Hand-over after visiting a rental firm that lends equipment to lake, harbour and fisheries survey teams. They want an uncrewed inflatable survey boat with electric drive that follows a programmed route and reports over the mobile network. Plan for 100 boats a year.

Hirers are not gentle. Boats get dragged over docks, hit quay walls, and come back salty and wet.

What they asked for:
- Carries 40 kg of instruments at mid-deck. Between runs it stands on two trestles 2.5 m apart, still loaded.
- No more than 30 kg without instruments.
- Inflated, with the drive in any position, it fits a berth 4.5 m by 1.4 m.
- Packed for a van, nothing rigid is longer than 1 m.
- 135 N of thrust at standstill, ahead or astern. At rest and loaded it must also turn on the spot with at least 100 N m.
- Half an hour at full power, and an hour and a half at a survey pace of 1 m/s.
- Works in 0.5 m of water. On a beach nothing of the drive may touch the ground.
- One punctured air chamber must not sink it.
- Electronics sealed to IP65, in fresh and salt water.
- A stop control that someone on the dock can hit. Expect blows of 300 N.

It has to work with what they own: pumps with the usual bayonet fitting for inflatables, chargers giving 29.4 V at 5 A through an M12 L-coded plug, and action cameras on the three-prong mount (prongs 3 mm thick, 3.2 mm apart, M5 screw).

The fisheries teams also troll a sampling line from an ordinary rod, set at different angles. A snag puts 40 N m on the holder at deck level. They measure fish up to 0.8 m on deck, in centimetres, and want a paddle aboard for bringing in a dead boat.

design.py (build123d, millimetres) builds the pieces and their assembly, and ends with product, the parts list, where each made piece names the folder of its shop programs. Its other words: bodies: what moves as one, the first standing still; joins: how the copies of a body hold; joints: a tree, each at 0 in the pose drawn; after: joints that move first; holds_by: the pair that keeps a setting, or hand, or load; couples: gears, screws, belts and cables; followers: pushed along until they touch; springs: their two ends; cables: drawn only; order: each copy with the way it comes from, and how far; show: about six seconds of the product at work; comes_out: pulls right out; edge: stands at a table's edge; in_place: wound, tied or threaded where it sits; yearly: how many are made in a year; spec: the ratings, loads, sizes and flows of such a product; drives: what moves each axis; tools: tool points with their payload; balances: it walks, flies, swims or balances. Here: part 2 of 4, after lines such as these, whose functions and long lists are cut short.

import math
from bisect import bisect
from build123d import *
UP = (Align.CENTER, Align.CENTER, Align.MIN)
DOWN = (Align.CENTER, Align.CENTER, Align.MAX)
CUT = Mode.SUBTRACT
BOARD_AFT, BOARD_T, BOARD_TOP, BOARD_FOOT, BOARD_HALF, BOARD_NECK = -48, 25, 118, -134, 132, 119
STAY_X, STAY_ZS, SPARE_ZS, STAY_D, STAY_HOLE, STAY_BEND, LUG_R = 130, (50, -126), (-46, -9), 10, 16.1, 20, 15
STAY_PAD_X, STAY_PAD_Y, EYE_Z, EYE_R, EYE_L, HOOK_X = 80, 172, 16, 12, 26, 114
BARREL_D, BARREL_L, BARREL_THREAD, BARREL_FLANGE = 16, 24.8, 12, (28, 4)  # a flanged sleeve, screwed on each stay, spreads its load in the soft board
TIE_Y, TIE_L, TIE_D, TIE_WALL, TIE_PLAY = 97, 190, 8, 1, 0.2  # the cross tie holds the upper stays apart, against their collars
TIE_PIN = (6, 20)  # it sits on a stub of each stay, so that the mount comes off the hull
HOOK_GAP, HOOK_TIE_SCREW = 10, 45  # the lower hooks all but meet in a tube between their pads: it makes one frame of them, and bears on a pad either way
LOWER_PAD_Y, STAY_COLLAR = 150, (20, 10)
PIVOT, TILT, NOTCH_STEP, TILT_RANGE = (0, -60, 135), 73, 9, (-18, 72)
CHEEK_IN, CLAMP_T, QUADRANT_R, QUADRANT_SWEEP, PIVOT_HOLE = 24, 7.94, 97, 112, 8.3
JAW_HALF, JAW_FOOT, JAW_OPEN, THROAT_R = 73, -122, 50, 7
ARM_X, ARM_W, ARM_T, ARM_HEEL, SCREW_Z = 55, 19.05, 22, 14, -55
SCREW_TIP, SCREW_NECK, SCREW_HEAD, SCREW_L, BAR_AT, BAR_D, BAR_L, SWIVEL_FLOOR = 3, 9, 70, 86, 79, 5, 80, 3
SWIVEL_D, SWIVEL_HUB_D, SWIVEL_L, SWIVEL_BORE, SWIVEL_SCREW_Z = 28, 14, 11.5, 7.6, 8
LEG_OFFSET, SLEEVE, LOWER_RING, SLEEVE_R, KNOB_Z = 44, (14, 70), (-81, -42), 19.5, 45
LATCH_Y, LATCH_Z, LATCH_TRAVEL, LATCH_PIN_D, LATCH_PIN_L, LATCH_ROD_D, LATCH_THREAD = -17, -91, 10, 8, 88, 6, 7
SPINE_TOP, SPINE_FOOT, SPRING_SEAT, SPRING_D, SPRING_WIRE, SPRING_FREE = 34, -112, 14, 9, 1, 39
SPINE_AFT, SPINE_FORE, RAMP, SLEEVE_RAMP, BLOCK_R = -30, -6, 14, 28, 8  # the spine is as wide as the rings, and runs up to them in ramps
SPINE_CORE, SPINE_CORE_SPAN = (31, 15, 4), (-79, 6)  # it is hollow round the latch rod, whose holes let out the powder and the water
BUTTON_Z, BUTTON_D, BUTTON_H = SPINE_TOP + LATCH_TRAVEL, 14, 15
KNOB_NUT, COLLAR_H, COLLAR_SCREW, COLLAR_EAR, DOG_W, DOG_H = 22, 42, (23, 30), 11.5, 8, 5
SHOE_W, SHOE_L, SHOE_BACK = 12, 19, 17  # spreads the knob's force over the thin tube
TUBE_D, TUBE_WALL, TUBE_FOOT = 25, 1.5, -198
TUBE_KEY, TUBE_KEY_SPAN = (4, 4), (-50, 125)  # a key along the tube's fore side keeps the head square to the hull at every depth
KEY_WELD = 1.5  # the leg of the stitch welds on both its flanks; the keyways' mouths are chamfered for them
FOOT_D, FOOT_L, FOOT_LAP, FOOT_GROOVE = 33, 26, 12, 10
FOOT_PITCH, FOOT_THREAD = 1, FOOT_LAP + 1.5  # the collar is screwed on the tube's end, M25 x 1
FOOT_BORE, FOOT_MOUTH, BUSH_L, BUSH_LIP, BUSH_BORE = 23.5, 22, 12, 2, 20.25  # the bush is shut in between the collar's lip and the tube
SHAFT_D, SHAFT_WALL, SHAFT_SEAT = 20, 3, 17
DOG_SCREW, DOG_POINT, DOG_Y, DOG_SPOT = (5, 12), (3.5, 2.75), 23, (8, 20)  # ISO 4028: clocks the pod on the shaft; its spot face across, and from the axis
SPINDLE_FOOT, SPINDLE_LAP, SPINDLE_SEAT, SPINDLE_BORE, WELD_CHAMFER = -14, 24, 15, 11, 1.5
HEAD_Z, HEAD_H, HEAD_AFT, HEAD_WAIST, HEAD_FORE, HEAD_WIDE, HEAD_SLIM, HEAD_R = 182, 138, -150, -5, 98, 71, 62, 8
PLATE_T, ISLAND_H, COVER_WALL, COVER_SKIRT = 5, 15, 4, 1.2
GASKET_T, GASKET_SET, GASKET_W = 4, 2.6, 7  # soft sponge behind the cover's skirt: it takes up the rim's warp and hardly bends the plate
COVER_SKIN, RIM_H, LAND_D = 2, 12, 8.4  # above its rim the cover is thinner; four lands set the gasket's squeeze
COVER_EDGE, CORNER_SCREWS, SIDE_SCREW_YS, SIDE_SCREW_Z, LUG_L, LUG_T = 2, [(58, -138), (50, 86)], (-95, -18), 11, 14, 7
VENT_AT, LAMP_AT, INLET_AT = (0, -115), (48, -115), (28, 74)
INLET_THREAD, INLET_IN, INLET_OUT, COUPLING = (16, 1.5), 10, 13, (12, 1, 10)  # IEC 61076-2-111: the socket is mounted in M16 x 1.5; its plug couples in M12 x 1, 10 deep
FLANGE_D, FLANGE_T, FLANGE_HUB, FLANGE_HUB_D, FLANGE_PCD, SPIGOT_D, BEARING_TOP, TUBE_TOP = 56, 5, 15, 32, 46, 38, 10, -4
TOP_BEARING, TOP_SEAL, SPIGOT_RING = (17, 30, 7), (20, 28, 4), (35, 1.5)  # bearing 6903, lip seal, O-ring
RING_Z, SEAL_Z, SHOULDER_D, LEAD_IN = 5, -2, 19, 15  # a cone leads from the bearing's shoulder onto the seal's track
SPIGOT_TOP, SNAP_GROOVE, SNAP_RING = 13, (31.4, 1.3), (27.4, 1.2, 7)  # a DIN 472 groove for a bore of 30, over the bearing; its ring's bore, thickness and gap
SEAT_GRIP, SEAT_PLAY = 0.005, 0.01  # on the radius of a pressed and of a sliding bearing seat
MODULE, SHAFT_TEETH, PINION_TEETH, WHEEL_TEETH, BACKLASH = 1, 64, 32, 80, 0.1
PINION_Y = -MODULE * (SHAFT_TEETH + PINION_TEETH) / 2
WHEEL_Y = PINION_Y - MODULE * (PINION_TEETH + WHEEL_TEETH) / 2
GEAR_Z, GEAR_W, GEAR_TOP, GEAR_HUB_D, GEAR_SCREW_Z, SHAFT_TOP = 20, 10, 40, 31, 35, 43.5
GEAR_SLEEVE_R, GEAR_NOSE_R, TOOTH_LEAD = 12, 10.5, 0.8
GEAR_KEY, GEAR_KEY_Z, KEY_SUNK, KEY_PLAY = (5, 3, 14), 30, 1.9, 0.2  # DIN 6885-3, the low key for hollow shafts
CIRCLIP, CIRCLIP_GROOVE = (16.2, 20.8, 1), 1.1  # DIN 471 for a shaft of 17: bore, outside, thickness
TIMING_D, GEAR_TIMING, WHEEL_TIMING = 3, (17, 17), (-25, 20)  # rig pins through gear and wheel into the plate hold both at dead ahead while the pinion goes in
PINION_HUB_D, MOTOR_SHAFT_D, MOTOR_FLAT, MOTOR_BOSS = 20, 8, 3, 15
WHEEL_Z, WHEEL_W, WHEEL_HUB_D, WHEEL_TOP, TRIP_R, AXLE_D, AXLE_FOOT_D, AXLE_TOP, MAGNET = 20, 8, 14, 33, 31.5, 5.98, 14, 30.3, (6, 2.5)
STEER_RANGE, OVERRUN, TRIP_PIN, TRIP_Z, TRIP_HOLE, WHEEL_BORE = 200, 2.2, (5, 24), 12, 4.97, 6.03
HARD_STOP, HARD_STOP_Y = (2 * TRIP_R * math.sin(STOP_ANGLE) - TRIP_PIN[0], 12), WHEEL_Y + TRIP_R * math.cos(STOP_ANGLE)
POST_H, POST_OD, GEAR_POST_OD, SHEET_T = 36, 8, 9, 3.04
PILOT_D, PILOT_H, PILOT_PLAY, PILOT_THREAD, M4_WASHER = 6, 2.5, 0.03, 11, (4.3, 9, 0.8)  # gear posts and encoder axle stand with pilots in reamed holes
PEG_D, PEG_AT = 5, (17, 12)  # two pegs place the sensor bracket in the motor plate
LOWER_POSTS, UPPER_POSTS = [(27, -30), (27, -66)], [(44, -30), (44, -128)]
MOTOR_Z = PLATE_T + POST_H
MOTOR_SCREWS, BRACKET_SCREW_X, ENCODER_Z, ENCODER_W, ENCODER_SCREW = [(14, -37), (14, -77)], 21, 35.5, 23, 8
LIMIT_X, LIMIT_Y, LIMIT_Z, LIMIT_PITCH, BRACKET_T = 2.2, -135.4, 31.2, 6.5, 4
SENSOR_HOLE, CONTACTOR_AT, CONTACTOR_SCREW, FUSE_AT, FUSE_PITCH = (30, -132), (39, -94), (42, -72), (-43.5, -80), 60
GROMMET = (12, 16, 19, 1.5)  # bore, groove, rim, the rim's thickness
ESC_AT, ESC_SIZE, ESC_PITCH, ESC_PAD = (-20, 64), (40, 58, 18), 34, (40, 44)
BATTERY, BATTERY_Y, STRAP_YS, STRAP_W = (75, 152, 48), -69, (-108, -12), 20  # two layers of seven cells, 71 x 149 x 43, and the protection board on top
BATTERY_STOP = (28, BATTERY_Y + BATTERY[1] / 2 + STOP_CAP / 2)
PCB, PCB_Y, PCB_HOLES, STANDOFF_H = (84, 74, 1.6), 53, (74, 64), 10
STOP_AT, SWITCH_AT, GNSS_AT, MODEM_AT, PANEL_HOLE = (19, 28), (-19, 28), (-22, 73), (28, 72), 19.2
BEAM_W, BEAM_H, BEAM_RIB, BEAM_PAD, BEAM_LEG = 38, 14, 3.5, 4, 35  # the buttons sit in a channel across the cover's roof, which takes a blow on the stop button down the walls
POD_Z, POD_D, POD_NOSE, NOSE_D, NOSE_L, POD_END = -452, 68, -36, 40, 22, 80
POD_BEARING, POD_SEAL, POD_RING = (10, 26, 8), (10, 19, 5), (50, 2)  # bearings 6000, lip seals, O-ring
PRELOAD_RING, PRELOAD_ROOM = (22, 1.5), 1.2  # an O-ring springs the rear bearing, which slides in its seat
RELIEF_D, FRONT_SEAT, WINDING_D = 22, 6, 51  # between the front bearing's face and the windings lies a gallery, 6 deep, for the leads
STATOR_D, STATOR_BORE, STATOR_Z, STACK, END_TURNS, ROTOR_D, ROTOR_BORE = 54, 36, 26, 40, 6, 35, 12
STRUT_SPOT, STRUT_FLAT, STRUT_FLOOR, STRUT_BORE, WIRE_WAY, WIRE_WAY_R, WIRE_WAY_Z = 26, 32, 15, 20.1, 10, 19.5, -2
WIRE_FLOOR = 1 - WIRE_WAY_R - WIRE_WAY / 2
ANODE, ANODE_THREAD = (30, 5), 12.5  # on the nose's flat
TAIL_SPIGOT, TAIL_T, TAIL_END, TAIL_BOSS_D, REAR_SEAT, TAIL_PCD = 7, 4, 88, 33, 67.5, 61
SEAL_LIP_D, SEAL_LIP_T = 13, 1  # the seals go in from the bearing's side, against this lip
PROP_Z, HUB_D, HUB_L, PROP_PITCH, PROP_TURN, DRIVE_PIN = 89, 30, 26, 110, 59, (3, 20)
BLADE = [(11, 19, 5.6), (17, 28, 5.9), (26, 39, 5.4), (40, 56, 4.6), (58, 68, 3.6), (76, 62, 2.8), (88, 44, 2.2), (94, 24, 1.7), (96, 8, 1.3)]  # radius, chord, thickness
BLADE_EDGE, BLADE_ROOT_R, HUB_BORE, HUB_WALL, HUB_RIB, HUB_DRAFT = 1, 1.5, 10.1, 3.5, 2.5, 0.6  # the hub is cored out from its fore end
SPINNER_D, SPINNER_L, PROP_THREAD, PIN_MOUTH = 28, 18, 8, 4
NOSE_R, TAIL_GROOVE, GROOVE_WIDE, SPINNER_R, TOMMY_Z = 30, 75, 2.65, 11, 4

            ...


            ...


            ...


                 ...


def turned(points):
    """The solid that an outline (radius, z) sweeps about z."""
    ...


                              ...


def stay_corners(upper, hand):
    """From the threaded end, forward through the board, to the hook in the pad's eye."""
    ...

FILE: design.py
def stay(upper, hand):
    corners = stay_corners(upper, hand)
    with BuildPart() as rod:
        with BuildLine() as path:
            add(bent_line(corners, STAY_BEND))
        with BuildSketch(Plane(origin=corners[0], z_dir=(0, 1, 0))):
            Circle(STAY_D / 2)
        sweep(path=path.wire())
    return rod.part


def bent_line(corners, radius):
    corners, edges = [Vector(c) for c in corners], []
    last = corners[0]
    for before, corner, after in zip(corners, corners[1:], corners[2:]):
        a, b = (corner - before).normalized(), (after - corner).normalized()
        back = radius * tan(a.get_angle(b) / 2)
        edges += [Edge.make_line(last, corner - a * back), Edge.make_tangent_arc(corner - a * back, a, last := corner + b * back)]
    return edges + [Edge.make_line(last, corners[-1])]


def make_upper_stay_starboard(): return stay(True, 1)
def make_upper_stay_port(): return stay(True, -1)
def make_lower_stay_starboard(): return stay(False, 1)
def make_lower_stay_port(): return stay(False, -1)


def tie_spot(hand):
    """Where the cross tie's axis meets an upper stay's, and the way that stay runs."""
    aft, fore = (Vector(corner) for corner in stay_corners(True, hand)[1:3])
    return aft + (fore - aft) * (TIE_Y - aft.Y) / (fore.Y - aft.Y), (fore - aft).normalized()


STUB_SHOULDER, STUB_LEAN = tie_spot(1)[0].X - TIE_L / 2 - TIE_PLAY, math.degrees(math.asin(-tie_spot(1)[1].X))
STUB_END, STUB_TIP = 2, STUB_SHOULDER + TIE_PIN[1]  # from the stay's axis


def stub_pin(): return [(TIE_PIN[0] / 2 - 0.5, STUB_TIP), (TIE_PIN[0] / 2, STUB_TIP - 0.5), (TIE_PIN[0] / 2, STUB_SHOULDER)]


def make_tie_stub():
    """Its end is notched to the stay and welded all round; the shoulder keeps the tie clear of the bead."""
    blank = turned([(0, STUB_TIP), *stub_pin(), (TIE_D / 2, STUB_SHOULDER), (TIE_D / 2, STUB_END), (0, STUB_END)])
    with BuildPart() as stub:
        add(blank)
        Cylinder(STAY_D / 2, 2 * STAY_D, rotation=(0, 90 - STUB_LEAN, 0), mode=CUT)
    return stub.part


def make_cross_tie():
    with BuildPart() as tie:
        Cylinder(TIE_D / 2, TIE_L)
        Cylinder(TIE_D / 2 - TIE_WALL, TIE_L, mode=CUT)
        with Locations(Pos(0, 0, TIE_L / 2), Location((0, 0, -TIE_L / 2), (180, 0, 0))):
            Cylinder(TIE_PIN[0] / 2 + 0.05, TIE_PIN[1] + 3, align=DOWN, mode=CUT)
    return tie.part


HOOK_TIE_L = 2 * (STAY_PAD_X - EYE_L / 2 - TIE_PLAY)


def hook_tie_screws(): return [(0, -STAY_COLLAR[0] / 2, way * HOOK_TIE_SCREW) for way in (1, -1)]


def make_hook_tie():
    """Its set screws lie aft, where they take up the hooks' play against side thrust."""
    with BuildPart() as tie:
        Cylinder(STAY_COLLAR[0] / 2, HOOK_TIE_L)
        with Locations(Pos(0, 0, HOOK_TIE_L / 2), Location((0, 0, -HOOK_TIE_L / 2), (180, 0, 0))):
            CounterSinkHole(STAY_D / 2 + 0.05, STAY_D / 2 + 0.6, HOOK_TIE_L / 2, 90)
        with Locations(*[Location(at, (90, 0, 0)) for at in hook_tie_screws()]):
            Cylinder(3, STAY_COLLAR[0] / 2, align=DOWN, mode=CUT)  # M6
    return tie.part


def barrel_profile():
    r, (rim, thick) = BARREL_D / 2, BARREL_FLANGE
    return [(r - 0.6, -BARREL_L), (r, 0.6 - BARREL_L), (r, 0), (rim / 2, 0), (rim / 2, thick - 1), (rim / 2 - 1, thick)]


def make_stay_sleeve():
    """M10 at its aft end only: where the stay is bent hardest, it is plain rod. Retaining compound fills the plain bore, so that the bore takes the bending and not the thread."""
    bore, plain, top = STAY_D / 2 + 0.05, BARREL_THREAD - BARREL_L, BARREL_FLANGE[1]
    return turned([(STAY_D / 2, -BARREL_L), *barrel_profile(), (bore + 0.5, top), (bore, top - 0.5), (bore, plain), (STAY_D / 2, plain)])


def make_stay_pad():
    """Its skirt runs out thin, and bends with the cloth."""
    skirt = turned([(0, 0), (36, 0), (36, 1), (31, 1.8), (27, 4), (0, 4)])
    with BuildPart() as pad:
        add(skirt)
        with BuildSketch(Plane.YZ):
            with Locations((0, EYE_Z)):
                Circle(EYE_R)
            Polygon((-24, 2), (24, 2), (9, EYE_Z + 6), (-9, EYE_Z + 6), align=None)
        extrude(amount=EYE_L / 2, both=True)
        for hand in (1, -1):
            with Locations(Location((hand * EYE_L / 2, 0, EYE_Z), (0, hand * 90, 0))):
                CounterSinkHole(STAY_D / 2 + 0.2, STAY_D / 2 + 1, EYE_L, 90)
    return pad.part


# ================================================================ clamp and tilt block
BOARD_Y = BOARD_AFT - PIVOT[1]  # the board's aft face and top edge, from the pivot
BOARD_Z = BOARD_TOP - PIVOT[2]
JAW_Y, THROAT_Y = BOARD_Y - CLAMP_T, BOARD_Y + JAW_OPEN


def jaw_outline():
    top = BOARD_Z - THROAT_R
    with BuildSketch() as flat:
        with Locations((0, (JAW_FOOT + top) / 2)):
            RectangleRounded(2 * JAW_HALF, top - JAW_FOOT, 6)
    return flat.sketch


def make_clamp_jaw():
    flat = jaw_outline()
    with BuildPart() as jaw:
        extrude(flat, amount=CLAMP_T, dir=(0, 0, 1))
    return jaw.part


def cheek_outline():
    """As seen from starboard: a quadrant with a notch for each tilt."""
    rim = lambda a: (-QUADRANT_R * sin(a), -QUADRANT_R * cos(a))
    with BuildSketch() as flat:
        with BuildLine():
            ThreePointArc(rim(4), rim(QUADRANT_SWEEP / 2), rim(QUADRANT_SWEEP))
            Polyline(rim(QUADRANT_SWEEP), (-10, 20), (34, 14), (46, BOARD_Z), (JAW_Y, BOARD_Z), (JAW_Y, JAW_FOOT + 6), (JAW_Y - 7, JAW_FOOT + 6), rim(4))
        make_face()
        fillet([flat.vertices().sort_by_distance((*corner, 0))[0] for corner in (rim(QUADRANT_SWEEP), (34, 14))], 6)
        for lowered in range(TILT_RANGE[0], TILT_RANGE[1] + 1, NOTCH_STEP):
            with Locations(Rot(0, 0, lowered - TILT) * Pos(LATCH_Y, LATCH_Z + LATCH_PIN_D / 2 + 0.5 - 15)):
                SlotOverall(30, LATCH_PIN_D + 0.6, rotation=90, mode=CUT)
    return flat.sketch


def make_clamp_cheek():
    flat = cheek_outline()
    with BuildPart() as cheek:
        extrude(flat, amount=CLAMP_T, dir=(0, 0, 1))
        Hole(PIVOT_HOLE / 2)
    return cheek.part


def arm_outline():
    """As seen from starboard: up the jaw, over the board's top edge and down to the clamp screw."""
    fore, foot = THROAT_Y + ARM_T, SCREW_Z - 14
    corners = [(JAW_Y, JAW_FOOT + 6, 0), (JAW_Y, BOARD_Z, THROAT_R), (THROAT_Y, BOARD_Z, THROAT_R), (THROAT_Y, foot, 3), (fore, foot, 3), (fore, ARM_HEEL, 26),
               (-ARM_HEEL, ARM_HEEL, ARM_HEEL), (-ARM_HEEL, BOARD_Z - 14, 60), (JAW_Y - 7, JAW_FOOT + 6, 4)]
    with BuildSketch() as flat:
        Polygon(*[corner[:2] for corner in corners], align=None)
        for x, y, radius in corners[1:]:
            fillet(flat.vertices().sort_by_distance((x, y, 0))[0], radius)
    return flat.sketch


def make_clamp_arm():
    flat = arm_outline()
    with BuildPart() as arm:
        extrude(flat, amount=ARM_W, dir=(0, 0, 1))
        Hole(PIVOT_HOLE / 2)
        with Locations(Location((THROAT_Y, SCREW_Z, ARM_W / 2), (0, 90, 0))):
            Cylinder(5, ARM_T, align=UP, mode=CUT)  # M10
    return arm.part


def clamp_screw_profile():
    return [(3.2, 0), (3.7, 0.5), (3.7, SCREW_TIP), (2.8, SCREW_TIP), (2.8, SCREW_NECK), (4, SCREW_NECK), (5, SCREW_NECK + 1), (5, SCREW_HEAD - 3.15), (3.9, SCREW_HEAD - 3.15), (3.9, SCREW_HEAD),
            (6.5, SCREW_HEAD), (7, SCREW_HEAD + 0.5), (7, SCREW_L - 0.5), (6.5, SCREW_L)]


def make_clamp_screw():
    blank = turned([(0, 0), *clamp_screw_profile(), (0, SCREW_L)])
    with BuildPart() as screw:
        add(blank)
        with Locations((0, 0, BAR_AT)):
            Cylinder(BAR_D / 2 - 0.015, 20, rotation=(0, 90, 0), mode=CUT)
    return screw.part


def swivel_profile(): return [(SWIVEL_HUB_D / 2 - 0.5, SWIVEL_L), (SWIVEL_HUB_D / 2, SWIVEL_L - 0.5), (SWIVEL_HUB_D / 2, 5), (SWIVEL_D / 2, 2.5)]


def make_swivel_pad():
    """A set screw in the clamp screw's neck keeps it on, free to turn."""
    cup = turned([(0, 0), (SWIVEL_D / 2, 0), *swivel_profile()[::-1], (SWIVEL_BORE / 2, SWIVEL_L), (SWIVEL_BORE / 2, SWIVEL_FLOOR), (0, SWIVEL_FLOOR)])
    with BuildPart() as pad:
        add(cup)
        with Locations(Location((0, 0, SWIVEL_SCREW_Z), (0, 90, 0))):
            Cylinder(1.5, SWIVEL_D / 2, align=UP, mode=CUT)  # M3
    return pad.part


def shoe_outline():
    with BuildSketch() as plan:
        with Locations((0, -SHOE_BACK)):
            Rectangle(SHOE_W, SHOE_BACK / 2, align=(Align.CENTER, Align.MIN))
        Circle(TUBE_D / 2, mode=CUT)
    return plan.sketch


def make_pressure_shoe():
    plan = shoe_outline()
    with BuildPart() as shoe:
        extrude(plan, amount=SHOE_L, dir=(0, 0, 1))
    return shoe.part


def keyway(play):
    """About the tube's axis: room for the key, and for the weld beads at its foot."""
    half, top, bead = TUBE_KEY[0] / 2 + play, TUBE_D / 2 + TUBE_KEY[1] + 0.4, TUBE_D / 2 + TUBE_KEY[0] / 2 + KEY_WELD + 0.5
    side = [(bead - TUBE_D / 2 + 2, TUBE_D / 2 - 2), (half, bead - half), (half, top)]
    with BuildSketch() as way:
        Polygon(*side, *[(-x, y) for x, y in reversed(side)], align=None)
    return way.sketch


def block_side():
    """As seen from starboard: the spine, with the sleeve and the lower ring behind it."""
    axis, aft, fore = -LEG_OFFSET, -LEG_OFFSET - SLEEVE_R - 1, SLEEVE_R - LEG_OFFSET
    corners = [(SPINE_FORE, SPINE_FOOT, 0), (SPINE_FORE, SPINE_TOP, 0), (fore, SPINE_TOP, BLOCK_R), (fore, SLEEVE[1], 0), (aft, SLEEVE[1], 0), (aft, SLEEVE[0], 0),
               (axis, SLEEVE[0], BLOCK_R), (SPINE_AFT, SLEEVE[0] - SLEEVE_RAMP, BLOCK_R), (SPINE_AFT, LOWER_RING[1] + RAMP, BLOCK_R), (axis, LOWER_RING[1], BLOCK_R), (aft, LOWER_RING[1], 0),
               (aft, LOWER_RING[0], 0), (axis, LOWER_RING[0], BLOCK_R), (SPINE_AFT, LOWER_RING[0] - RAMP, BLOCK_R), (SPINE_AFT, SPINE_FOOT, 0)]
    with BuildSketch() as side:
        Polygon(*[corner[:2] for corner in corners], align=None)
        for y, z, radius in corners:
            if radius:
                fillet(side.vertices().sort_by_distance((y, z, 0))[0], radius)
    return side.sketch


def make_tilt_block():
    wide, side, way = CHEEK_IN - 0.4, Plane.YZ * block_side(), Pos(0, -LEG_OFFSET, SPINE_FOOT) * keyway(0.2)
    with BuildPart() as block:
        with BuildSketch(Plane.XY.offset(SPINE_FOOT)) as plan:
            with BuildLine():
                Polyline((SLEEVE_R, -LEG_OFFSET), (SLEEVE_R, SPINE_FORE), (-SLEEVE_R, SPINE_FORE), (-SLEEVE_R, -LEG_OFFSET))
                ThreePointArc((-SLEEVE_R, -LEG_OFFSET), (0, -LEG_OFFSET - SLEEVE_R), (SLEEVE_R, -LEG_OFFSET))
            make_face()
            fillet(plan.vertices().group_by(Axis.Y)[-1], 4)
        extrude(amount=SLEEVE[1] - SPINE_FOOT)
        extrude(side, amount=2 * SLEEVE_R, both=True, mode=Mode.INTERSECT)
        with BuildSketch(Plane.YZ):
            Circle(11)
            with Locations((LATCH_Y - 1, 0)):
                Rectangle(24, 22)
            with Locations((LATCH_Y, LATCH_Z - LATCH_TRAVEL / 2 + 2)):
                RectangleRounded(22, 2 * (LATCH_Z - LATCH_TRAVEL / 2 + 2 - SPINE_FOOT), 4)
        extrude(amount=wide, both=True)
        with Locations(Location((0, -LEG_OFFSET, KNOB_Z), (90, 0, 0))):
            Cylinder(12, 36, align=UP)
            Cylinder(4.2, 36, align=UP, mode=CUT)
        with BuildSketch(Plane.XZ.offset(LEG_OFFSET + KNOB_NUT)):
            with Locations((0, KNOB_Z)):
                RegularPolygon(hex_radius(13.2), 6, rotation=90)
                Rectangle(13.2, 14, align=(Align.CENTER, Align.MIN))
        extrude(amount=NUTS[8][1] + 0.2, mode=CUT)
        with Locations((0, -LEG_OFFSET, SLEEVE[1])):
            CounterSinkHole(TUBE_D / 2 + 0.2, TUBE_D / 2 + 1, 200, 90)
            Box(60, DOG_W + 0.4, DOG_H + 0.3, align=DOWN, mode=CUT)
        extrude(way, amount=SLEEVE[1] - SPINE_FOOT, dir=(0, 0, 1), mode=CUT)
        with Locations((0, -LEG_OFFSET, KNOB_Z)):
            Box(SHOE_W + 0.6, SHOE_BACK + 0.6, SHOE_L + 0.6, align=(Align.CENTER, Align.MAX, Align.CENTER), mode=CUT)
        Cylinder(PIVOT_HOLE / 2, 60, rotation=(0, 90, 0), mode=CUT)
        with Locations((0, LATCH_Y, SPINE_TOP)):
            CounterBoreHole(LATCH_ROD_D / 2 + 0.2, SPRING_D / 2 + 0.6, SPINE_TOP - SPRING_SEAT, SPINE_TOP - LATCH_Z)
            Cylinder(BUTTON_D / 2 + 0.4, BLOCK_R, align=UP, mode=CUT)  # the button's way through the fillet
        with BuildSketch(Plane.XY.offset(SPINE_CORE_SPAN[0])):
            with Locations((0, LATCH_Y)):
                RectangleRounded(*SPINE_CORE)
        extrude(amount=SPINE_CORE_SPAN[1] - SPINE_CORE_SPAN[0], mode=CUT)
        with Locations((0, LATCH_Y, SPINE_CORE_SPAN[0])):
            Cone(LATCH_ROD_D / 2, LATCH_ROD_D / 2 + 2, 2, align=DOWN, mode=CUT)  # leads the rod into its lower guide
        with BuildSketch(Plane.YZ):
            with Locations((LATCH_Y, LATCH_Z - LATCH_TRAVEL / 2)):
                SlotCenterToCenter(LATCH_TRAVEL, LATCH_PIN_D + 0.4, rotation=90)
        extrude(amount=30, both=True, mode=CUT)
    return block.part


def make_latch_pin():
    with BuildPart() as pin:
        Cylinder(LATCH_PIN_D / 2, LATCH_PIN_L)
        chamfer(pin.edges().filter_by(GeomType.CIRCLE), 0.6)
        Cylinder(2.5, 20, rotation=(0, 90, 0), mode=CUT)  # M5
    return pin.part


LATCH_ROD_L = BUTTON_Z - LATCH_Z - LATCH_PIN_D / 2


def latch_rod_end(): return [(LATCH_ROD_D / 2, 0), (1.9, 0), (1.9, 1.5), (2.5, 1.5), (2.5, LATCH_THREAD - 0.6), (1.9, LATCH_THREAD)]


def make_latch_rod():
    end = latch_rod_end()
    return turned([(0, -LATCH_THREAD), *[(r, -z) for r, z in reversed(end)], *[(r, LATCH_ROD_L + z) for r, z in end], (0, LATCH_ROD_L + LATCH_THREAD)])


def make_latch_button():
    r = BUTTON_D / 2
    return turned([(2.5, 0), (r - 0.5, 0), (r, 0.5), (r, BUTTON_H - 1.5), (r - 1.5, BUTTON_H), (0, BUTTON_H), (0, 12.3), (2.1, 11), (2.1, 9), (2.5, 9)])  # M5


def make_latch_spring():
    with BuildPart() as spring:
        Cylinder(SPRING_D / 2, BUTTON_Z - SPRING_SEAT, align=UP)
        Cylinder(SPRING_D / 2 - SPRING_WIRE, BUTTON_Z - SPRING_SEAT, align=UP, mode=CUT)
    return spring.part


def make_depth_collar():
    way = keyway(0.8)
    with BuildPart() as collar:
        Cylinder(SLEEVE_R - 1, COLLAR_H, align=UP)
        chamfer(collar.edges().sort_by(Axis.Z)[-1], 1.5)
        with BuildSketch():
            Circle(SLEEVE_R - 1)
            Rectangle(60, DOG_W, mode=Mode.INTERSECT)
        extrude(amount=-DOG_H)
        with BuildSketch(Plane.YZ):
            with Locations((COLLAR_SCREW[0] - 4, COLLAR_SCREW[1])):
                SlotOverall(26, 18)
        extrude(amount=COLLAR_EAR, both=True)
        with Locations((0, 0, COLLAR_H)):
            CounterSinkHole(TUBE_D / 2 + 0.02, TUBE_D / 2 + 0.8, COLLAR_H + DOG_H, 90)
        Box(2, 40, 2 * COLLAR_H, align=(Align.CENTER, Align.MIN, Align.CENTER), mode=CUT)  # slit
        extrude(way, amount=COLLAR_H, both=True, mode=CUT)
        with Locations((0, *COLLAR_SCREW)):
            Cylinder(2.75, 40, rotation=(0, 90, 0), mode=CUT)
        with BuildSketch(Plane.YZ.offset(-COLLAR_EAR)):
            with Locations(COLLAR_SCREW):
                RegularPolygon(hex_radius(8.2), 6, rotation=90)
        extrude(amount=3, mode=CUT)
    return collar.part


# ================================================================ leg
def make_fixed_tube():
    with BuildPart() as tube:
        Cylinder(TUBE_D / 2, HEAD_Z + TUBE_TOP - TUBE_FOOT, align=UP)
        chamfer(tube.edges().filter_by(GeomType.CIRCLE), 0.3)  # M25 x 1 at the foot
        Cylinder(TUBE_D / 2 - TUBE_WALL, HEAD_Z + TUBE_TOP - TUBE_FOOT, align=UP, mode=CUT)
    return tube.part


def make_tube_key():
    with BuildPart() as key:
        Box(*TUBE_KEY, TUBE_KEY_SPAN[1] - TUBE_KEY_SPAN[0], align=UP)
    return key.part


FOOT_CORE_Z = FOOT_L - FOOT_THREAD - 1.5 * FOOT_PITCH


def make_foot_collar():
    r, bore, mouth, major, core = FOOT_D / 2, FOOT_BORE / 2, FOOT_MOUTH / 2, TUBE_D / 2, (TUBE_D - FOOT_PITCH) / 2
    return turned([(mouth + 0.5, 0), (r - 1.5, 0), (r, 1.5), (r, FOOT_GROOVE), (r - 1.5, FOOT_GROOVE), (r - 1.5, FOOT_GROOVE + 4), (r, FOOT_GROOVE + 4), (r, FOOT_L - 1), (r - 1, FOOT_L),
                   (major + 0.2, FOOT_L), (major, FOOT_L - 0.2), (major, FOOT_L - FOOT_THREAD), (core, FOOT_L - FOOT_THREAD), (core, FOOT_CORE_Z), (bore, FOOT_CORE_Z - 0.4),
                   (bore, BUSH_LIP), (mouth, BUSH_LIP), (mouth, 0.5)])


def make_foot_bush():
    bore, r = BUSH_BORE / 2, FOOT_BORE / 2 + 0.04
    return turned([(bore + 0.5, 0), (r - 0.6, 0), (r, 0.6), (r, BUSH_L), (bore, BUSH_L), (bore, 0.5)])


def flange_seats():
    """From the top: the bearing's seat and the seal's. Both go in from above, once the spindle stands in the flange."""
    bearing, seal, seat = TOP_BEARING[1] / 2 - SEAT_GRIP, TOP_SEAL[1] / 2, BEARING_TOP - TOP_BEARING[2]
    return [(bearing + 0.4, SPIGOT_TOP), (bearing, SPIGOT_TOP - 0.4), (bearing, seat), (seal + 0.2, seat), (seal, seat - 0.7), (seal, SEAL_Z)]


def make_head_flange():
    r, groove, snap = SPIGOT_D / 2 - 0.025, SPIGOT_D / 2 - 0.8 * SPIGOT_RING[1], ring(TOP_SEAL[1], *SNAP_GROOVE, BEARING_TOP)
    body = turned([(TUBE_D / 2 + 0.55, -FLANGE_HUB), (FLANGE_HUB_D / 2 - 0.5, -FLANGE_HUB), (FLANGE_HUB_D / 2, 0.5 - FLANGE_HUB), (FLANGE_HUB_D / 2, -FLANGE_T), (FLANGE_D / 2 - 1, -FLANGE_T), (FLANGE_D / 2, 1 - FLANGE_T),
                   (FLANGE_D / 2, 0), (r, 0), (r, RING_Z - 1), (groove, RING_Z - 1), (groove, RING_Z + 1), (r, RING_Z + 1), (r, SPIGOT_TOP - 0.5), (r - 0.5, SPIGOT_TOP),
                   *flange_seats(),
                   (TUBE_D / 2 - TUBE_WALL, SEAL_Z), (TUBE_D / 2 - TUBE_WALL, TUBE_TOP), (TUBE_D / 2 + 0.05, TUBE_TOP), (TUBE_D / 2 + 0.05, 0.5 - FLANGE_HUB)])
    with BuildPart() as flange:
        add(body)
        add(snap, mode=CUT)
        with PolarLocations(FLANGE_PCD / 2, 4):
            Cylinder(2.25, FLANGE_T, align=DOWN, mode=CUT)
    return flange.part


SHAFT_FOOT = POD_Z + STRUT_FLOOR - HEAD_Z  # the steering shaft is drawn from the head


DOG_Z = SHAFT_FOOT + DOG_Y - STRUT_FLOOR


def make_steering_shaft():
    """Its top is reamed for the spindle; a jig lines the spindle's keyway up with the dog's hole for welding."""
    with BuildPart() as tube:
        with Locations((0, 0, SHAFT_FOOT)):
            Cylinder(SHAFT_D / 2, SPINDLE_FOOT - SHAFT_FOOT, align=UP)
            chamfer(tube.edges().filter_by(GeomType.CIRCLE), 0.5)
            Cylinder(SHAFT_D / 2 - SHAFT_WALL, SPINDLE_FOOT - SHAFT_FOOT, align=UP, mode=CUT)
        with Locations((0, 0, SPINDLE_FOOT)):
            Hole(SPINDLE_SEAT / 2, SPINDLE_LAP + 3)
        with Locations(Location((0, 0, DOG_Z), (0, 90, 0))):
            Cylinder(DOG_POINT[0] / 2 + 0.05, SHAFT_D, align=UP, mode=CUT)
    return tube.part


def spindle_top():
    """One sliding seat for gear and bearing, and the seal's track."""
    r, seat, shoulder = SHAFT_D / 2, SHAFT_SEAT / 2 - SEAT_PLAY, BEARING_TOP - TOP_BEARING[2]
    return [(seat - 0.5, SHAFT_TOP), (seat, SHAFT_TOP - 0.5), (seat, shoulder), (SHOULDER_D / 2, shoulder), (r, shoulder - (r - SHOULDER_D / 2) / tan(LEAD_IN)), (r, SPINDLE_FOOT + WELD_CHAMFER)]


def spindle_spigot():
    """It centres in the tube; the weld fills the chamfer and is dressed flush."""
    r, end = SPINDLE_SEAT / 2 - 0.015, SPINDLE_FOOT - SPINDLE_LAP
    return [(r - 0.4, end), (r, end + 0.4), (r, SPINDLE_FOOT), (SHAFT_D / 2 - WELD_CHAMFER, SPINDLE_FOOT), (SHAFT_D / 2, SPINDLE_FOOT + WELD_CHAMFER)]


def make_steering_spindle():
    blank = turned([(SPINDLE_BORE / 2, SHAFT_TOP - 1), (SPINDLE_BORE / 2 + 1, SHAFT_TOP), *spindle_top()[:-1], *spindle_spigot()[::-1], (SPINDLE_BORE / 2, SPINDLE_FOOT - SPINDLE_LAP)])
    groove = ring(CIRCLIP[0], SHAFT_D, CIRCLIP_GROOVE, GEAR_TOP)
    with BuildPart() as spindle:
        add(blank)
        add(groove, mode=CUT)
        with BuildSketch(Plane.YZ.offset(SHAFT_SEAT / 2 - KEY_SUNK)):
            with Locations((0, GEAR_KEY_Z)):
                SlotOverall(GEAR_KEY[2] + 0.2, GEAR_KEY[0], rotation=90)
        extrude(amount=GEAR_KEY[1], mode=CUT)
    return spindle.part


# ================================================================ head
def head_half(y): return HEAD_SLIM + (HEAD_WIDE - HEAD_SLIM) * max(HEAD_WAIST - y, 0) / (HEAD_WAIST - HEAD_AFT)


def head_outline(inset=0.0):
    half = [(HEAD_WIDE, HEAD_AFT), (HEAD_SLIM, HEAD_WAIST), (HEAD_SLIM, HEAD_FORE)]
    with BuildSketch() as plan:
        Polygon(*half, *[(-x, y) for x, y in reversed(half)], align=None)
        fillet(plan.vertices().group_by(Axis.Y)[1], 200)
        fillet([*plan.vertices().group_by(Axis.Y)[0], *plan.vertices().group_by(Axis.Y)[-1]], HEAD_R)
        if inset:
            offset(amount=-inset)
    return plan.sketch


SIDE_LEAN = math.degrees(math.atan((HEAD_WIDE - HEAD_SLIM) / (HEAD_WAIST - HEAD_AFT)))


def side_places():
    """On the cover's outside at each side screw, x pointing out."""
    return [Location((hand * head_half(y), y, 0), (0, 0, 90 - hand * (90 - SIDE_LEAN))) for y in SIDE_SCREW_YS for hand in (1, -1)]


def lug_outline(play=0.0):
    with BuildSketch() as lugs:
        with Locations(*[place * Pos(-COVER_WALL - 0.3 - LUG_T / 2, 0) for place in side_places()]):
            RectangleRounded(LUG_T + 2 * play, LUG_L + 2 * play, 1.5 + play)
    return lugs.sketch


def island_outline():
    lugs = lug_outline()
    with BuildSketch() as islands:
        add(lugs)
        Circle(FLANGE_D / 2)
        with Locations(ESC_AT):
            RectangleRounded(*ESC_PAD, 4)
        with Locations((0, HARD_STOP_Y)):
            RectangleRounded(*HARD_STOP, 1.5)
    return islands.sketch


def esc_screws(): return [(ESC_AT[0], ESC_AT[1] + way * ESC_PITCH / 2) for way in (1, -1)]
def pilots(): return both(LOWER_POSTS) + [(0, WHEEL_Y)]
def sunk_screws(): return both(CORNER_SCREWS) + pilots()
def wheel_timing(): return WHEEL_TIMING[0], WHEEL_Y + WHEEL_TIMING[1]
def timing_holes(): return [(*GEAR_TIMING, ISLAND_H, 5), (*wheel_timing(), PLATE_T, 2.5)]  # x, y, z, depth


def tapped(d, pitch, deep):
    """A blind thread down from z = 0, with its drilled end."""
    core, drilled = (d - pitch) / 2, deep + 3 * pitch
    return turned([(0, 0), (d / 2, 0), (d / 2, -deep), (core, -deep), (core, -drilled), (0, -drilled - core / tan(59))])


def make_base_plate():
    plan, islands, m4, m3 = head_outline(), island_outline(), tapped(4, 0.7, 8.5), tapped(3, 0.5, 8.5)
    with BuildPart() as plate:
        extrude(plan, amount=PLATE_T, dir=(0, 0, 1))
        extrude(islands, amount=ISLAND_H, dir=(0, 0, 1))
        with Locations(Rot(180, 0, 0)):
            CounterSinkHole(SPIGOT_D / 2, SPIGOT_D / 2 + 0.6, ISLAND_H, 90)
            with PolarLocations(FLANGE_PCD / 2, 4):
                add(m4, mode=CUT)
        with Locations(*[Location((x, y, 0), (180, 0, 0)) for x, y in sunk_screws()]):
            CounterSinkHole(2.25, 4.5, PLATE_T, 90)
        with Locations(*pilots()):
            Hole(PILOT_D / 2)
        for x, y, z, deep in timing_holes():
            with Locations((x, y, z)):
                Cylinder(TIMING_D / 2, deep, align=DOWN, mode=CUT)
        for at, d in ((VENT_AT, 5), (LAMP_AT, 6), (INLET_AT, INLET_THREAD[0])):  # M5, M6, M16 x 1.5
            with Locations(at):
                Hole(d / 2)
        with Locations(*[(x, y, ISLAND_H) for x, y in esc_screws()]):
            add(m3, mode=CUT)
        with Locations(*[place * Pos(-8, 0, SIDE_SCREW_Z) for place in side_places()]):
            Cylinder(1.5, 12, rotation=(0, 90, 0), mode=CUT)  # M3
    return plate.part


def gasket_outline():
    outer, inner, lugs = head_outline(COVER_SKIRT + 0.1), head_outline(GASKET_W), lug_outline(0.1)
    with BuildSketch() as flat:
        add(outer)
        add(inner, mode=CUT)
        with Locations(*both(CORNER_SCREWS)):
            Circle(8.5)
            Circle(LAND_D / 2 + 0.1, mode=CUT)
        add(lugs, mode=CUT)
        add(flat.faces().sort_by(SortBy.AREA)[-1], mode=Mode.REPLACE)
    return flat.sketch


def make_gasket():  # closed-cell EPDM sponge
    flat = gasket_outline()
    with BuildPart() as gasket:
        extrude(flat, amount=GASKET_T, dir=(0, 0, 1))
    return gasket.part


RIM_Z = PLATE_T + GASKET_SET

def make_cover():
    outer, rebate, mouth, room = (Pos(0, 0, z) * head_outline(inset) for z, inset in ((PLATE_T, 0), (PLATE_T, COVER_SKIRT), (RIM_Z, COVER_WALL), (RIM_Z + RIM_H, COVER_SKIN)))
    with BuildPart() as cover:
        extrude(outer, amount=HEAD_H - PLATE_T, dir=(0, 0, 1))
        chamfer(cover.edges().group_by(Axis.Z)[-1], COVER_EDGE)
        extrude(rebate, amount=GASKET_SET, dir=(0, 0, 1), mode=CUT)
        extrude(mouth, amount=RIM_H, dir=(0, 0, 1), mode=CUT)
        extrude(room, amount=HEAD_H - COVER_SKIN - RIM_Z - RIM_H, dir=(0, 0, 1), mode=CUT)
        chamfer(cover.faces().filter_by(Plane.XY).sort_by(Axis.Z)[-2].edges(), COVER_EDGE)
        with BuildSketch(Plane.XZ.offset(-STOP_AT[1])):
            with Locations((0, HEAD_H - COVER_SKIN)):
                Rectangle(2 * HEAD_SLIM - COVER_SKIN, BEAM_LEG, align=(Align.CENTER, Align.MAX))
            with Locations((0, HEAD_H - BEAM_H)):
                RectangleRounded(2 * (HEAD_SLIM - COVER_WALL), HEAD_H, COVER_EDGE, align=(Align.CENTER, Align.MAX), mode=CUT)
        extrude(amount=BEAM_W / 2, both=True)
        with BuildSketch(Plane.XY.offset(HEAD_H - BEAM_PAD)):
            with Locations((0, STOP_AT[1])):
                RectangleRounded(2 * (HEAD_SLIM - COVER_WALL - COVER_EDGE - 1), BEAM_W - 2 * BEAM_RIB, 3)
        extrude(amount=-BEAM_H, mode=CUT)
        for x, y in both(CORNER_SCREWS):  # bosses that run out into the corners
            for z, wide, out in ((0, 17, 2), (10, 17, 2), (34, 2, 9)):
                with BuildSketch(Plane.XY.offset(RIM_Z + z)):
                    with Locations((x + math.copysign(out, x), y + math.copysign(out, y))):
                        RectangleRounded(wide, wide, wide * 0.375)
            loft(ruled=True)
        with Locations(*[(x, y, PLATE_T) for x, y in both(CORNER_SCREWS)]):
            Cylinder(LAND_D / 2, GASKET_SET, align=UP)
            Cylinder(2.5, 9, align=UP, mode=CUT)
        with Locations(*[place * Pos(0, 0, SIDE_SCREW_Z) for place in side_places()]):
            Cylinder(1.7, 10, rotation=(0, 90, 0), mode=CUT)
        with Locations((*STOP_AT, HEAD_H), (*SWITCH_AT, HEAD_H)):
            Hole(PANEL_HOLE / 2, BEAM_PAD)
    return cover.part


def gear_outline(teeth):
    """Involute teeth, 20 degrees; one stands on +x."""
    pitch = MODULE * teeth / 2
    base, root, tip = pitch * cos(20), pitch - 1.25 * MODULE, pitch + MODULE
    involute = lambda r: math.tan(a := math.acos(min(base / r, 1))) - a
    half = lambda r: math.degrees((math.pi * MODULE / 2 - BACKLASH) / (2 * pitch) + involute(pitch) - involute(r))
    flank = [(root, half(root) + math.degrees(0.2 / root))] + [(r, half(r)) for r in (root + 0.35, pitch, tip)]
    at = lambda r, a: (r * cos(a), r * sin(a))
    edges, step = [], 360 / teeth
    for k in range(teeth):
        for hand in (1, -1):
            foot, *rest = [at(r, k * step + hand * a) for r, a in flank]
            edges += [Edge.make_line(foot, rest[0]), Edge.make_three_point_arc(*rest)]
        edges.append(Edge.make_line(at(tip, k * step - flank[-1][1]), at(tip, k * step + flank[-1][1])))
        edges.append(Edge.make_line(at(root, k * step + flank[0][1]), at(root, (k + 1) * step - flank[0][1])))
    return Face(Wire(edges))


def gear(teeth, z, wide, hub):
    face, core = Pos(0, 0, z) * gear_outline(teeth), turned(hub)
    with BuildPart() as wheel:
        extrude(face, amount=wide, dir=(0, 0, 1))
        add(core)
    return wheel.part


KEYWAY_TO = SHAFT_SEAT / 2 - KEY_SUNK + GEAR_KEY[1] + KEY_PLAY


def gear_sleeve():
    """Its nose stands on the bearing's inner ring, and carries the lower unit."""
    return [(GEAR_NOSE_R, BEARING_TOP), (GEAR_SLEEVE_R, BEARING_TOP + GEAR_SLEEVE_R - GEAR_NOSE_R), (GEAR_SLEEVE_R, GEAR_Z)]


def make_shaft_gear():
    hub = GEAR_HUB_D / 2
    blank = gear(SHAFT_TEETH, GEAR_Z, GEAR_W, [(0, BEARING_TOP), *gear_sleeve(), (hub, GEAR_Z), (hub, GEAR_TOP - 0.5), (hub - 0.5, GEAR_TOP), (0, GEAR_TOP)])
    with BuildPart() as wheel:
        add(blank)
        with Locations(Location((0, 0, BEARING_TOP), (180, 0, 0))):
            CounterSinkHole(SHAFT_SEAT / 2 + 0.01, SHAFT_SEAT / 2 + 0.4, GEAR_TOP, 90)
        Box(KEYWAY_TO, GEAR_KEY[0] + 0.02, GEAR_TOP, align=(Align.MIN, Align.CENTER, Align.MIN), mode=CUT)
        with Locations(GEAR_TIMING):
            Hole(TIMING_D / 2)
    return wheel.part


def make_pinion():
    r, tip, foot = PINION_HUB_D / 2, MODULE * (PINION_TEETH / 2 + 1), GEAR_Z - 0.5
    lead = turned([(tip - TOOTH_LEAD, foot), (tip + 1, foot), (tip + 1, foot + TOOTH_LEAD + 1)])  # the teeth's ends find their way into mesh
    blank = gear(PINION_TEETH, foot, GEAR_W + 1, [(0, GEAR_Z), (r, GEAR_Z), (r, GEAR_TOP - 0.5), (r - 0.5, GEAR_TOP), (0, GEAR_TOP)])
    with BuildPart() as wheel:
        add(blank)
        add(lead, mode=CUT)
        with Locations((0, 0, GEAR_TOP)):
            CounterSinkHole(MOTOR_SHAFT_D / 2 + 0.01, MOTOR_SHAFT_D / 2 + 0.4, GEAR_TOP, 90)
        with Locations(Location((0, 0, GEAR_SCREW_Z), (0, 90, 0)), Location((0, 0, GEAR_SCREW_Z), (-90, 0, 0))):
            Cylinder(2.5, 20, align=UP, mode=CUT)  # M5: one on the shaft's flat, one square to it
    return wheel.part


def make_encoder_wheel():
    r = WHEEL_HUB_D / 2
    blank = gear(WHEEL_TEETH, WHEEL_Z, WHEEL_W, [(0, WHEEL_Z), (r, WHEEL_Z), (r, WHEEL_TOP - 0.5), (r - 0.5, WHEEL_TOP), (0, WHEEL_TOP)])
    with BuildPart() as wheel:
        add(blank)
        Cylinder(WHEEL_BORE / 2, WHEEL_TOP, align=UP, mode=CUT)  # runs on the axle below, holds the magnet above
        with Locations((0, TRIP_R, WHEEL_Z)):
            Cylinder(TRIP_HOLE / 2, WHEEL_W, align=UP, mode=CUT)
        with Locations(WHEEL_TIMING):
            Hole(TIMING_D / 2)
    return wheel.part


def pilot(face, way, rim):
    """From the end of a pilot that stands out of a face, upward (1) or downward (-1), to the rim of that face."""
    r = (PILOT_D - PILOT_PLAY) / 2
    return [(r - 0.3, face + way * PILOT_H), (r, face + way * (PILOT_H - 0.3)), (r, face), (rim / 2, face)]


def piloted(blank, *ends):
    """Taps the blank M4 in the pilots at its ends, each given as face and way."""
    m4 = tapped(4, 0.7, PILOT_THREAD)
    with BuildPart() as post:
        add(blank)
        with Locations(*[Location((0, 0, face + way * PILOT_H), (90 - 90 * way, 0, 0)) for face, way in ends]):
            add(m4, mode=CUT)
    return post.part


def make_encoder_axle():
    r = AXLE_D / 2
    blank = turned([(0, PLATE_T - PILOT_H), *pilot(PLATE_T, -1, AXLE_FOOT_D), (AXLE_FOOT_D / 2, WHEEL_Z), (r, WHEEL_Z), (r, AXLE_TOP - 0.5), (r - 0.5, AXLE_TOP), (0, AXLE_TOP)])
    return piloted(blank, (PLATE_T, -1))


def make_gear_post():
    blank = turned([(0, -PILOT_H), *pilot(0, -1, GEAR_POST_OD), *pilot(POST_H, 1, GEAR_POST_OD)[::-1], (0, POST_H + PILOT_H)])
    return piloted(blank, (0, -1), (POST_H, 1))


def make_post():
    m4 = tapped(4, 0.7, 10.5)
    with BuildPart() as post:
        Cylinder(POST_OD / 2, POST_H, align=UP)
        chamfer(post.edges().filter_by(GeomType.CIRCLE), 0.4)
        with Locations(Pos(0, 0, POST_H), Rot(180, 0, 0)):
            add(m4, mode=CUT)
    return post.part


def fuse_screws(): return [(FUSE_AT[0], FUSE_AT[1] + way * FUSE_PITCH / 2) for way in (1, -1)]
def foot_screws(): return [CONTACTOR_SCREW, *fuse_screws()]
def bracket_screws(): return both([(BRACKET_SCREW_X, WHEEL_Y)])
def pegs(): return both([(PEG_AT[0], WHEEL_Y + PEG_AT[1])])
def reamed_holes(): return [(both(LOWER_POSTS), PILOT_D), (pegs(), PEG_D), ([(0, PINION_Y)], MOTOR_BOSS + 0.02)]
def encoder_screws(): return [(way * ENCODER_SCREW, WHEEL_Y + way * ENCODER_SCREW) for way in (1, -1)]
def limit_screws(): return both([(LIMIT_X, LIMIT_Y + way * LIMIT_PITCH / 2) for way in (1, -1)])


def motor_plate_outline():
    half = [(49, -143), (49, -124), (56, -118), (56, -22)]
    with BuildSketch() as flat:
        Polygon(*half, *[(-x, y) for x, y in reversed(half)], align=None)
        fillet(flat.vertices(), 4)
        for spots, d in (([*both(UPPER_POSTS + MOTOR_SCREWS), *foot_screws(), wheel_timing()], 4.5), (bracket_screws(), 3.4), ([SENSOR_HOLE], GROMMET[1])):
            with Locations(*spots):
                Circle(d / 2, mode=CUT)
    return flat.sketch


def make_motor_plate():
    flat = motor_plate_outline()
    with BuildPart() as plate:
        extrude(flat, amount=SHEET_T, dir=(0, 0, 1))
        for spots, d in reamed_holes():
            with Locations(*spots):
                Hole(d / 2)
    return plate.part


def pcb_screws(): return both([(PCB_HOLES[0] / 2, PCB_Y + way * PCB_HOLES[1] / 2) for way in (1, -1)])
def standoffs(): return pcb_screws() + both([BATTERY_STOP])


def shelf_outline():
    half = [(49, -143), (49, -20), (43, 6), (43, PCB_Y + PCB[1] / 2 + 2)]
    with BuildSketch() as flat:
        Polygon(*half, *[(-x, y) for x, y in reversed(half)], align=None)
        fillet(flat.vertices(), 4)
        with Locations(*both(UPPER_POSTS)):
            Circle(2.25, mode=CUT)
        with Locations(*both([(BATTERY[0] / 2 + 1, y) for y in STRAP_YS])):
            RectangleRounded(4, STRAP_W + 4, 1.5, mode=CUT)
        for y, long in ((BATTERY_Y + 8, 60), (PCB_Y, 50)):
            with Locations((0, y)):
                RectangleRounded(54, long, 8, mode=CUT)
    return flat.sketch


def make_shelf():
    flat = shelf_outline()
    with BuildPart() as plate:
        extrude(flat, amount=SHEET_T, dir=(0, 0, 1))
        with Locations(*standoffs()):
            Hole(2.1)
    return plate.part


def make_sensor_bracket():
    """Keeps the encoder wheel on its axle, and holds the encoder over its magnet and the limit switches beside its pin."""
    web = WHEEL_Z + WHEEL_W
    with BuildPart() as bracket:
        with Locations((0, WHEEL_Y, MOTOR_Z)):
            Cylinder(TRIP_R - TRIP_PIN[0] - 0.5, MOTOR_Z - web - 1, align=DOWN)
            Cylinder(WHEEL_HUB_D / 2 + 3, MOTOR_Z - web - 0.3, align=DOWN)
            Box(18, WHEEL_Y - LIMIT_Y + 7, BRACKET_T, align=(Align.CENTER, Align.MAX, Align.MAX))
            Box(ENCODER_W + 0.2, ENCODER_W + 0.2, MOTOR_Z - ENCODER_Z, align=DOWN, mode=CUT)
            Hole(WHEEL_HUB_D / 2 + 0.8)
        with Locations(*[(x, y, MOTOR_Z) for x, y in pegs()]):
            Cylinder(PEG_D / 2 - 0.05, PILOT_H, align=UP)
        chamfer(bracket.edges().group_by(Axis.Z)[-1], 0.4)
        with Locations((0, LIMIT_Y, MOTOR_Z - BRACKET_T)):  # room for the switches
            Box(24, 14, 12, align=DOWN, mode=CUT)
        with Locations(Location((0, WHEEL_Y, MOTOR_Z), (0, 0, -45))):  # the encoder's cable way
            Box(40, 6, 6, align=(Align.MIN, Align.CENTER, Align.MAX), mode=CUT)
        for spots, top, d, deep in ((bracket_screws(), MOTOR_Z, 2.3, 9), (encoder_screws(), ENCODER_Z, 1.7, 6), (limit_screws(), MOTOR_Z, 1.7, BRACKET_T)):
            with Locations(*[(x, y, top) for x, y in spots]):
                Cylinder(d / 2, deep, align=DOWN, mode=CUT)
    return bracket.part


def make_control_board():
    with BuildPart() as board:
        with BuildSketch():
            RectangleRounded(*PCB[:2], 3)
            with GridLocations(*PCB_HOLES, 2, 2):
                Circle(1.6, mode=CUT)
        extrude(amount=PCB[2])
    return board.part


# ================================================================ pod and propeller
GALLERY_Z = FRONT_SEAT + POD_BEARING[2]


def pod_bore():
    """From the tail end inward. The front bearing slides into its seat, so that no press force passes through its balls."""
    seat = POD_BEARING[1] / 2 + SEAT_PLAY
    return [(STATOR_D / 2 + 0.6, POD_END), (STATOR_D / 2 + 0.02, POD_END - 1), (STATOR_D / 2 + 0.02, STATOR_Z), (WINDING_D / 2, STATOR_Z), (WINDING_D / 2, GALLERY_Z),
            (seat + 0.6, GALLERY_Z), (seat, GALLERY_Z - 1), (seat, FRONT_SEAT), (RELIEF_D / 2, FRONT_SEAT)]


def make_pod_body():
    r, m3, m5 = POD_D / 2, tapped(3, 0.5, 9.5), tapped(5, 0.8, ANODE_THREAD)
    with BuildPart() as pod:
        with BuildSketch(Plane.XZ):
            with BuildLine():
                RadiusArc((NOSE_D / 2, POD_NOSE), (r, POD_NOSE + NOSE_L), -NOSE_R)
                Polyline((r, POD_NOSE + NOSE_L), (r, POD_END), *pod_bore(), (RELIEF_D / 2, FRONT_SEAT - 1), (0, FRONT_SEAT - 1), (0, POD_NOSE), (NOSE_D / 2, POD_NOSE))
            make_face()
        revolve(axis=Axis.Z)
        with Locations(Location((0, STRUT_FLAT, 0), (-90, 0, 0))):  # the shaft's socket under its spot face
            Cylinder(STRUT_SPOT / 2, r, align=UP, mode=CUT)
            CounterSinkHole(STRUT_BORE / 2, STRUT_BORE / 2 + 0.5, STRUT_FLAT - STRUT_FLOOR, 90)
        with Locations(Location((0, STRUT_FLOOR, WIRE_WAY_Z), (-90, 0, 0))):  # the leads pass ahead of the bearing, walled off from all that turns
            Cylinder(WIRE_WAY / 2, STRUT_FLOOR - WIRE_FLOOR, align=DOWN, mode=CUT)
        with Locations((0, -WIRE_WAY_R, GALLERY_Z)):
            Cylinder(WIRE_WAY / 2, GALLERY_Z - WIRE_WAY_Z + 1, align=DOWN, mode=CUT)
        with Locations(Location((DOG_SPOT[1], DOG_Y, 0), (0, 90, 0))):
            Cylinder(DOG_SPOT[0] / 2, r, align=UP, mode=CUT)
            Cylinder(DOG_SCREW[0] / 2, DOG_SPOT[1], align=DOWN, mode=CUT)  # M5
        with Locations(Location((0, 0, POD_NOSE), (180, 0, 0))):
            add(m5, mode=CUT)
        with Locations((0, 0, POD_END)), PolarLocations(TAIL_PCD / 2, 4, 45):
            add(m3, mode=CUT)
    return pod.part


def tail_bore():
    """From the fore end: the rear bearing's seat, and that of both seals."""
    bearing, seal, seat = POD_BEARING[1] / 2 + SEAT_PLAY, POD_SEAL[1] / 2, REAR_SEAT + POD_BEARING[2] + PRELOAD_ROOM
    return [(bearing + 0.4, REAR_SEAT), (bearing, REAR_SEAT + 0.4), (bearing, seat), (seal + 0.3, seat), (seal, seat + 0.5), (seal, TAIL_END - SEAL_LIP_T), (SEAL_LIP_D / 2, TAIL_END - SEAL_LIP_T)]


def make_tail_cap():
    r, spigot, boss, start = POD_D / 2, STATOR_D / 2 - 0.02, TAIL_BOSS_D / 2, POD_END - TAIL_SPIGOT
    groove = STATOR_D / 2 - 0.8 * POD_RING[1]
    body = turned([(boss, REAR_SEAT), (boss, start), (spigot - 0.6, start), (spigot, start + 0.6), (spigot, TAIL_GROOVE), (groove, TAIL_GROOVE), (groove, TAIL_GROOVE + GROOVE_WIDE),
                   (spigot, TAIL_GROOVE + GROOVE_WIDE), (spigot, POD_END), (r, POD_END), (r, POD_END + TAIL_T), (r - 9, POD_END + TAIL_T), (HUB_D / 2, TAIL_END), (SEAL_LIP_D / 2, TAIL_END),
                   *reversed(tail_bore())])
    with BuildPart() as cap:
        add(body)
        with Locations((0, 0, POD_END + TAIL_T)), PolarLocations(TAIL_PCD / 2, 4, 45):
            Hole(1.7, TAIL_T)
    return cap.part


PIN_Z, NUT_Z = PROP_Z + DRIVE_PIN[0] / 2 + 1.5, PROP_Z + HUB_L


def shaft_seats():
    """Radius, from, to: front bearing, rotor, rear bearing, and the track of seals and propeller."""
    r, rear = POD_BEARING[0] / 2, REAR_SEAT + POD_BEARING[2]
    return [(r + SEAT_GRIP, FRONT_SEAT, GALLERY_Z), (ROTOR_BORE / 2 - 0.015, STATOR_Z, REAR_SEAT), (r + SEAT_GRIP, REAR_SEAT, rear), (r - SEAT_PLAY, rear, NUT_Z - 2)]


def make_propeller_shaft():
    (r, _, collar), (seat, *_), (_, _, rear), (track, *_) = shaft_seats()
    blank = turned([(0, FRONT_SEAT), (r - 0.5, FRONT_SEAT), (r, FRONT_SEAT + 0.5), (r, collar), (7, collar), (7, STATOR_Z), (seat, STATOR_Z), (seat, REAR_SEAT - 0.4), (seat - 0.4, REAR_SEAT), (r, REAR_SEAT),
                    (r, rear), (track, rear + 0.3), (track, NUT_Z - 2.5), (track - 0.5, NUT_Z - 2), (3.1, NUT_Z - 2), (3.1, NUT_Z), (4, NUT_Z), (4, NUT_Z + PROP_THREAD - 0.8),
                    (3.2, NUT_Z + PROP_THREAD), (0, NUT_Z + PROP_THREAD)])  # M8
    with BuildPart() as shaft:
        add(blank)
        with Locations(*[Location((hand * track, 0, PIN_Z), (0, hand * 90, 0)) for hand in (1, -1)]):  # both mouths are broken, for the seals' lips pass them
            CounterSinkHole(DRIVE_PIN[0] / 2 + 0.01, PIN_MOUTH / 2, track, 90)
    return shaft.part


def blade_section(radius, chord, thick):
    """A flat face and a cambered back; the lands at its edges lie along the shaft, as the mould opens."""
    angle = math.degrees(math.atan(PROP_PITCH / (2 * math.pi * radius)))
    at = lambda along, out: (along * cos(angle), HUB_L / 2 + along * sin(angle) + out / cos(angle))
    with BuildSketch(Plane.YZ.offset(radius)) as section:
        with BuildLine():
            for way, rise in ((1, 0.1), (-1, 0.9)):
                Bezier(at(-chord / 2, way * BLADE_EDGE / 2), at(0, way * (BLADE_EDGE / 2 + 2 * rise * (thick - BLADE_EDGE))), at(chord / 2, way * BLADE_EDGE / 2))
            for end in (1, -1):
                Line(at(end * chord / 2, BLADE_EDGE / 2), at(end * chord / 2, -BLADE_EDGE / 2))
        make_face()
    return section.sketch


def propeller_moulding():
    blade = Solid.make_loft([blade_section(*row).wire() for row in BLADE])
    r, bore, lean, slot = HUB_D / 2, HUB_BORE / 2, HUB_L / 2 * tan(HUB_DRAFT), DRIVE_PIN[0] + 0.2
    hub = turned([(0, 0), (r - lean, 0), (r, HUB_L / 2), (r - lean, HUB_L), (0, HUB_L)])
    with BuildPart() as propeller:
        add(hub, rotation=(0, 0, 180))
        with PolarLocations(0, 3):
            add(blade)
        fillet(propeller.edges().filter_by(GeomType.BSPLINE).filter_by(lambda edge: math.hypot((edge @ 0.5).X, (edge @ 0.5).Y) < r + lean), BLADE_ROOT_R)
        with BuildSketch():  # pockets between boss and rim; two ribs carry the drive pin's flanks
            Circle(r - HUB_WALL)
            Circle(bore + HUB_WALL - 0.5, mode=CUT)
            with GridLocations(0, slot + HUB_RIB, 1, 2):
                Rectangle(HUB_D, HUB_RIB, mode=CUT)
        extrude(amount=HUB_L - HUB_WALL, taper=HUB_DRAFT, mode=CUT)
        Cone(bore - 0.2, bore - 0.2 - 2 * lean, HUB_L, align=UP, mode=CUT)
        with BuildSketch(Plane.YZ):
            SlotOverall(2 * (PIN_Z - PROP_Z) + DRIVE_PIN[0], slot, rotation=90)
        extrude(amount=DRIVE_PIN[1] / 2 + 0.4, both=True, mode=CUT)
    return propeller.part


def make_propeller():
    moulding = propeller_moulding()
    with BuildPart() as propeller:
        add(moulding)
        with Locations(Rot(180, 0, 0)):
            CounterSinkHole(HUB_BORE / 2, HUB_BORE / 2 + 0.6, HUB_L, 90)
    return propeller.part


def make_spinner():
    r, m8 = SPINNER_D / 2, tapped(8, 1.25, PROP_THREAD + 1.5)
    with BuildPart() as nut:
        Cylinder(r, SPINNER_L, align=UP)
        fillet(nut.edges().sort_by(Axis.Z)[-1], SPINNER_R)
        with Locations(Rot(180, 0, 0)):
            add(m8, mode=CUT)
        with PolarLocations(r, 2), Locations((0, 0, TOMMY_Z)):
            Cylinder(1.5, 10, rotation=(0, 90, 0), mode=CUT)  # for a hook spanner
    return nut.part


# ================================================================ bought parts
NUTS = {4: (7, 3.2), 5: (8, 4.7), 6: (10, 5.2), 8: (13, 6.8)}  # ISO 4032: across flats, height
CAP_HEADS = {3: (5.5, 3, 2.5), 4: (7, 4, 3), 5: (8.5, 5, 4), 8: (13, 8, 6)}  # ISO 4762: head, height, key
BUTTON_HEADS = {3: (5.7, 1.65, 2), 4: (7.6, 2.2, 2.5)}  # ISO 7380
PAN_HEADS = {2.2: (4, 1.6), 2.9: (5.6, 2.4)}  # ISO 7049


def socket_screw(profile, key, deep):
    blank = turned(profile)
    with BuildPart() as screw:
        add(blank)
        with BuildSketch(Plane.XY.offset(profile[-1][1])):
            RegularPolygon(hex_radius(key), 6)
        extrude(amount=-deep, mode=CUT)
    return screw.part


def shank(d, length): return [(0, -length), (0.39 * d, -length), (d / 2, 0.11 * d - length)]


def make_cap_screw(d, length):
    head, high, key = CAP_HEADS[d]
    return socket_screw([*shank(d, length), (d / 2, 0), (head / 2, 0), (head / 2, 0.9 * high), (0.45 * head, high), (0, high)], key, 0.55 * high)


def make_button_screw(d, length):
    head, high, key = BUTTON_HEADS[d]
    return socket_screw([*shank(d, length), (d / 2, 0), (head / 2, 0), (head / 2, 0.15 * high), (0.42 * head, 0.55 * high), (0.65 * key, high), (0, high)], key, 0.6 * high)


def make_sunk_screw(d, length): return socket_screw([*shank(d, length), (d / 2, -0.62 * d), (1.12 * d, 0), (0, 0)], 0.5 * d + 0.5, 0.45 * d)
def make_set_screw(d, length): return socket_screw([*shank(d, length), (d / 2, 0), (0, 0)], d / 2, 2)


def make_dog_screw():
    (d, length), (dog, long) = DOG_SCREW, DOG_POINT
    return socket_screw([(0, -length), (dog / 2, -length), (dog / 2, long - length), (0.42 * d, long - length), (d / 2, long - length + 0.4), (d / 2, 0), (0, 0)], d / 2, 2)


def make_gear_key():
    with BuildPart() as key:
        with BuildSketch(Plane.YZ):
            SlotOverall(GEAR_KEY[2], GEAR_KEY[0] - 0.01, rotation=90)
        extrude(amount=GEAR_KEY[1])
    return key.part
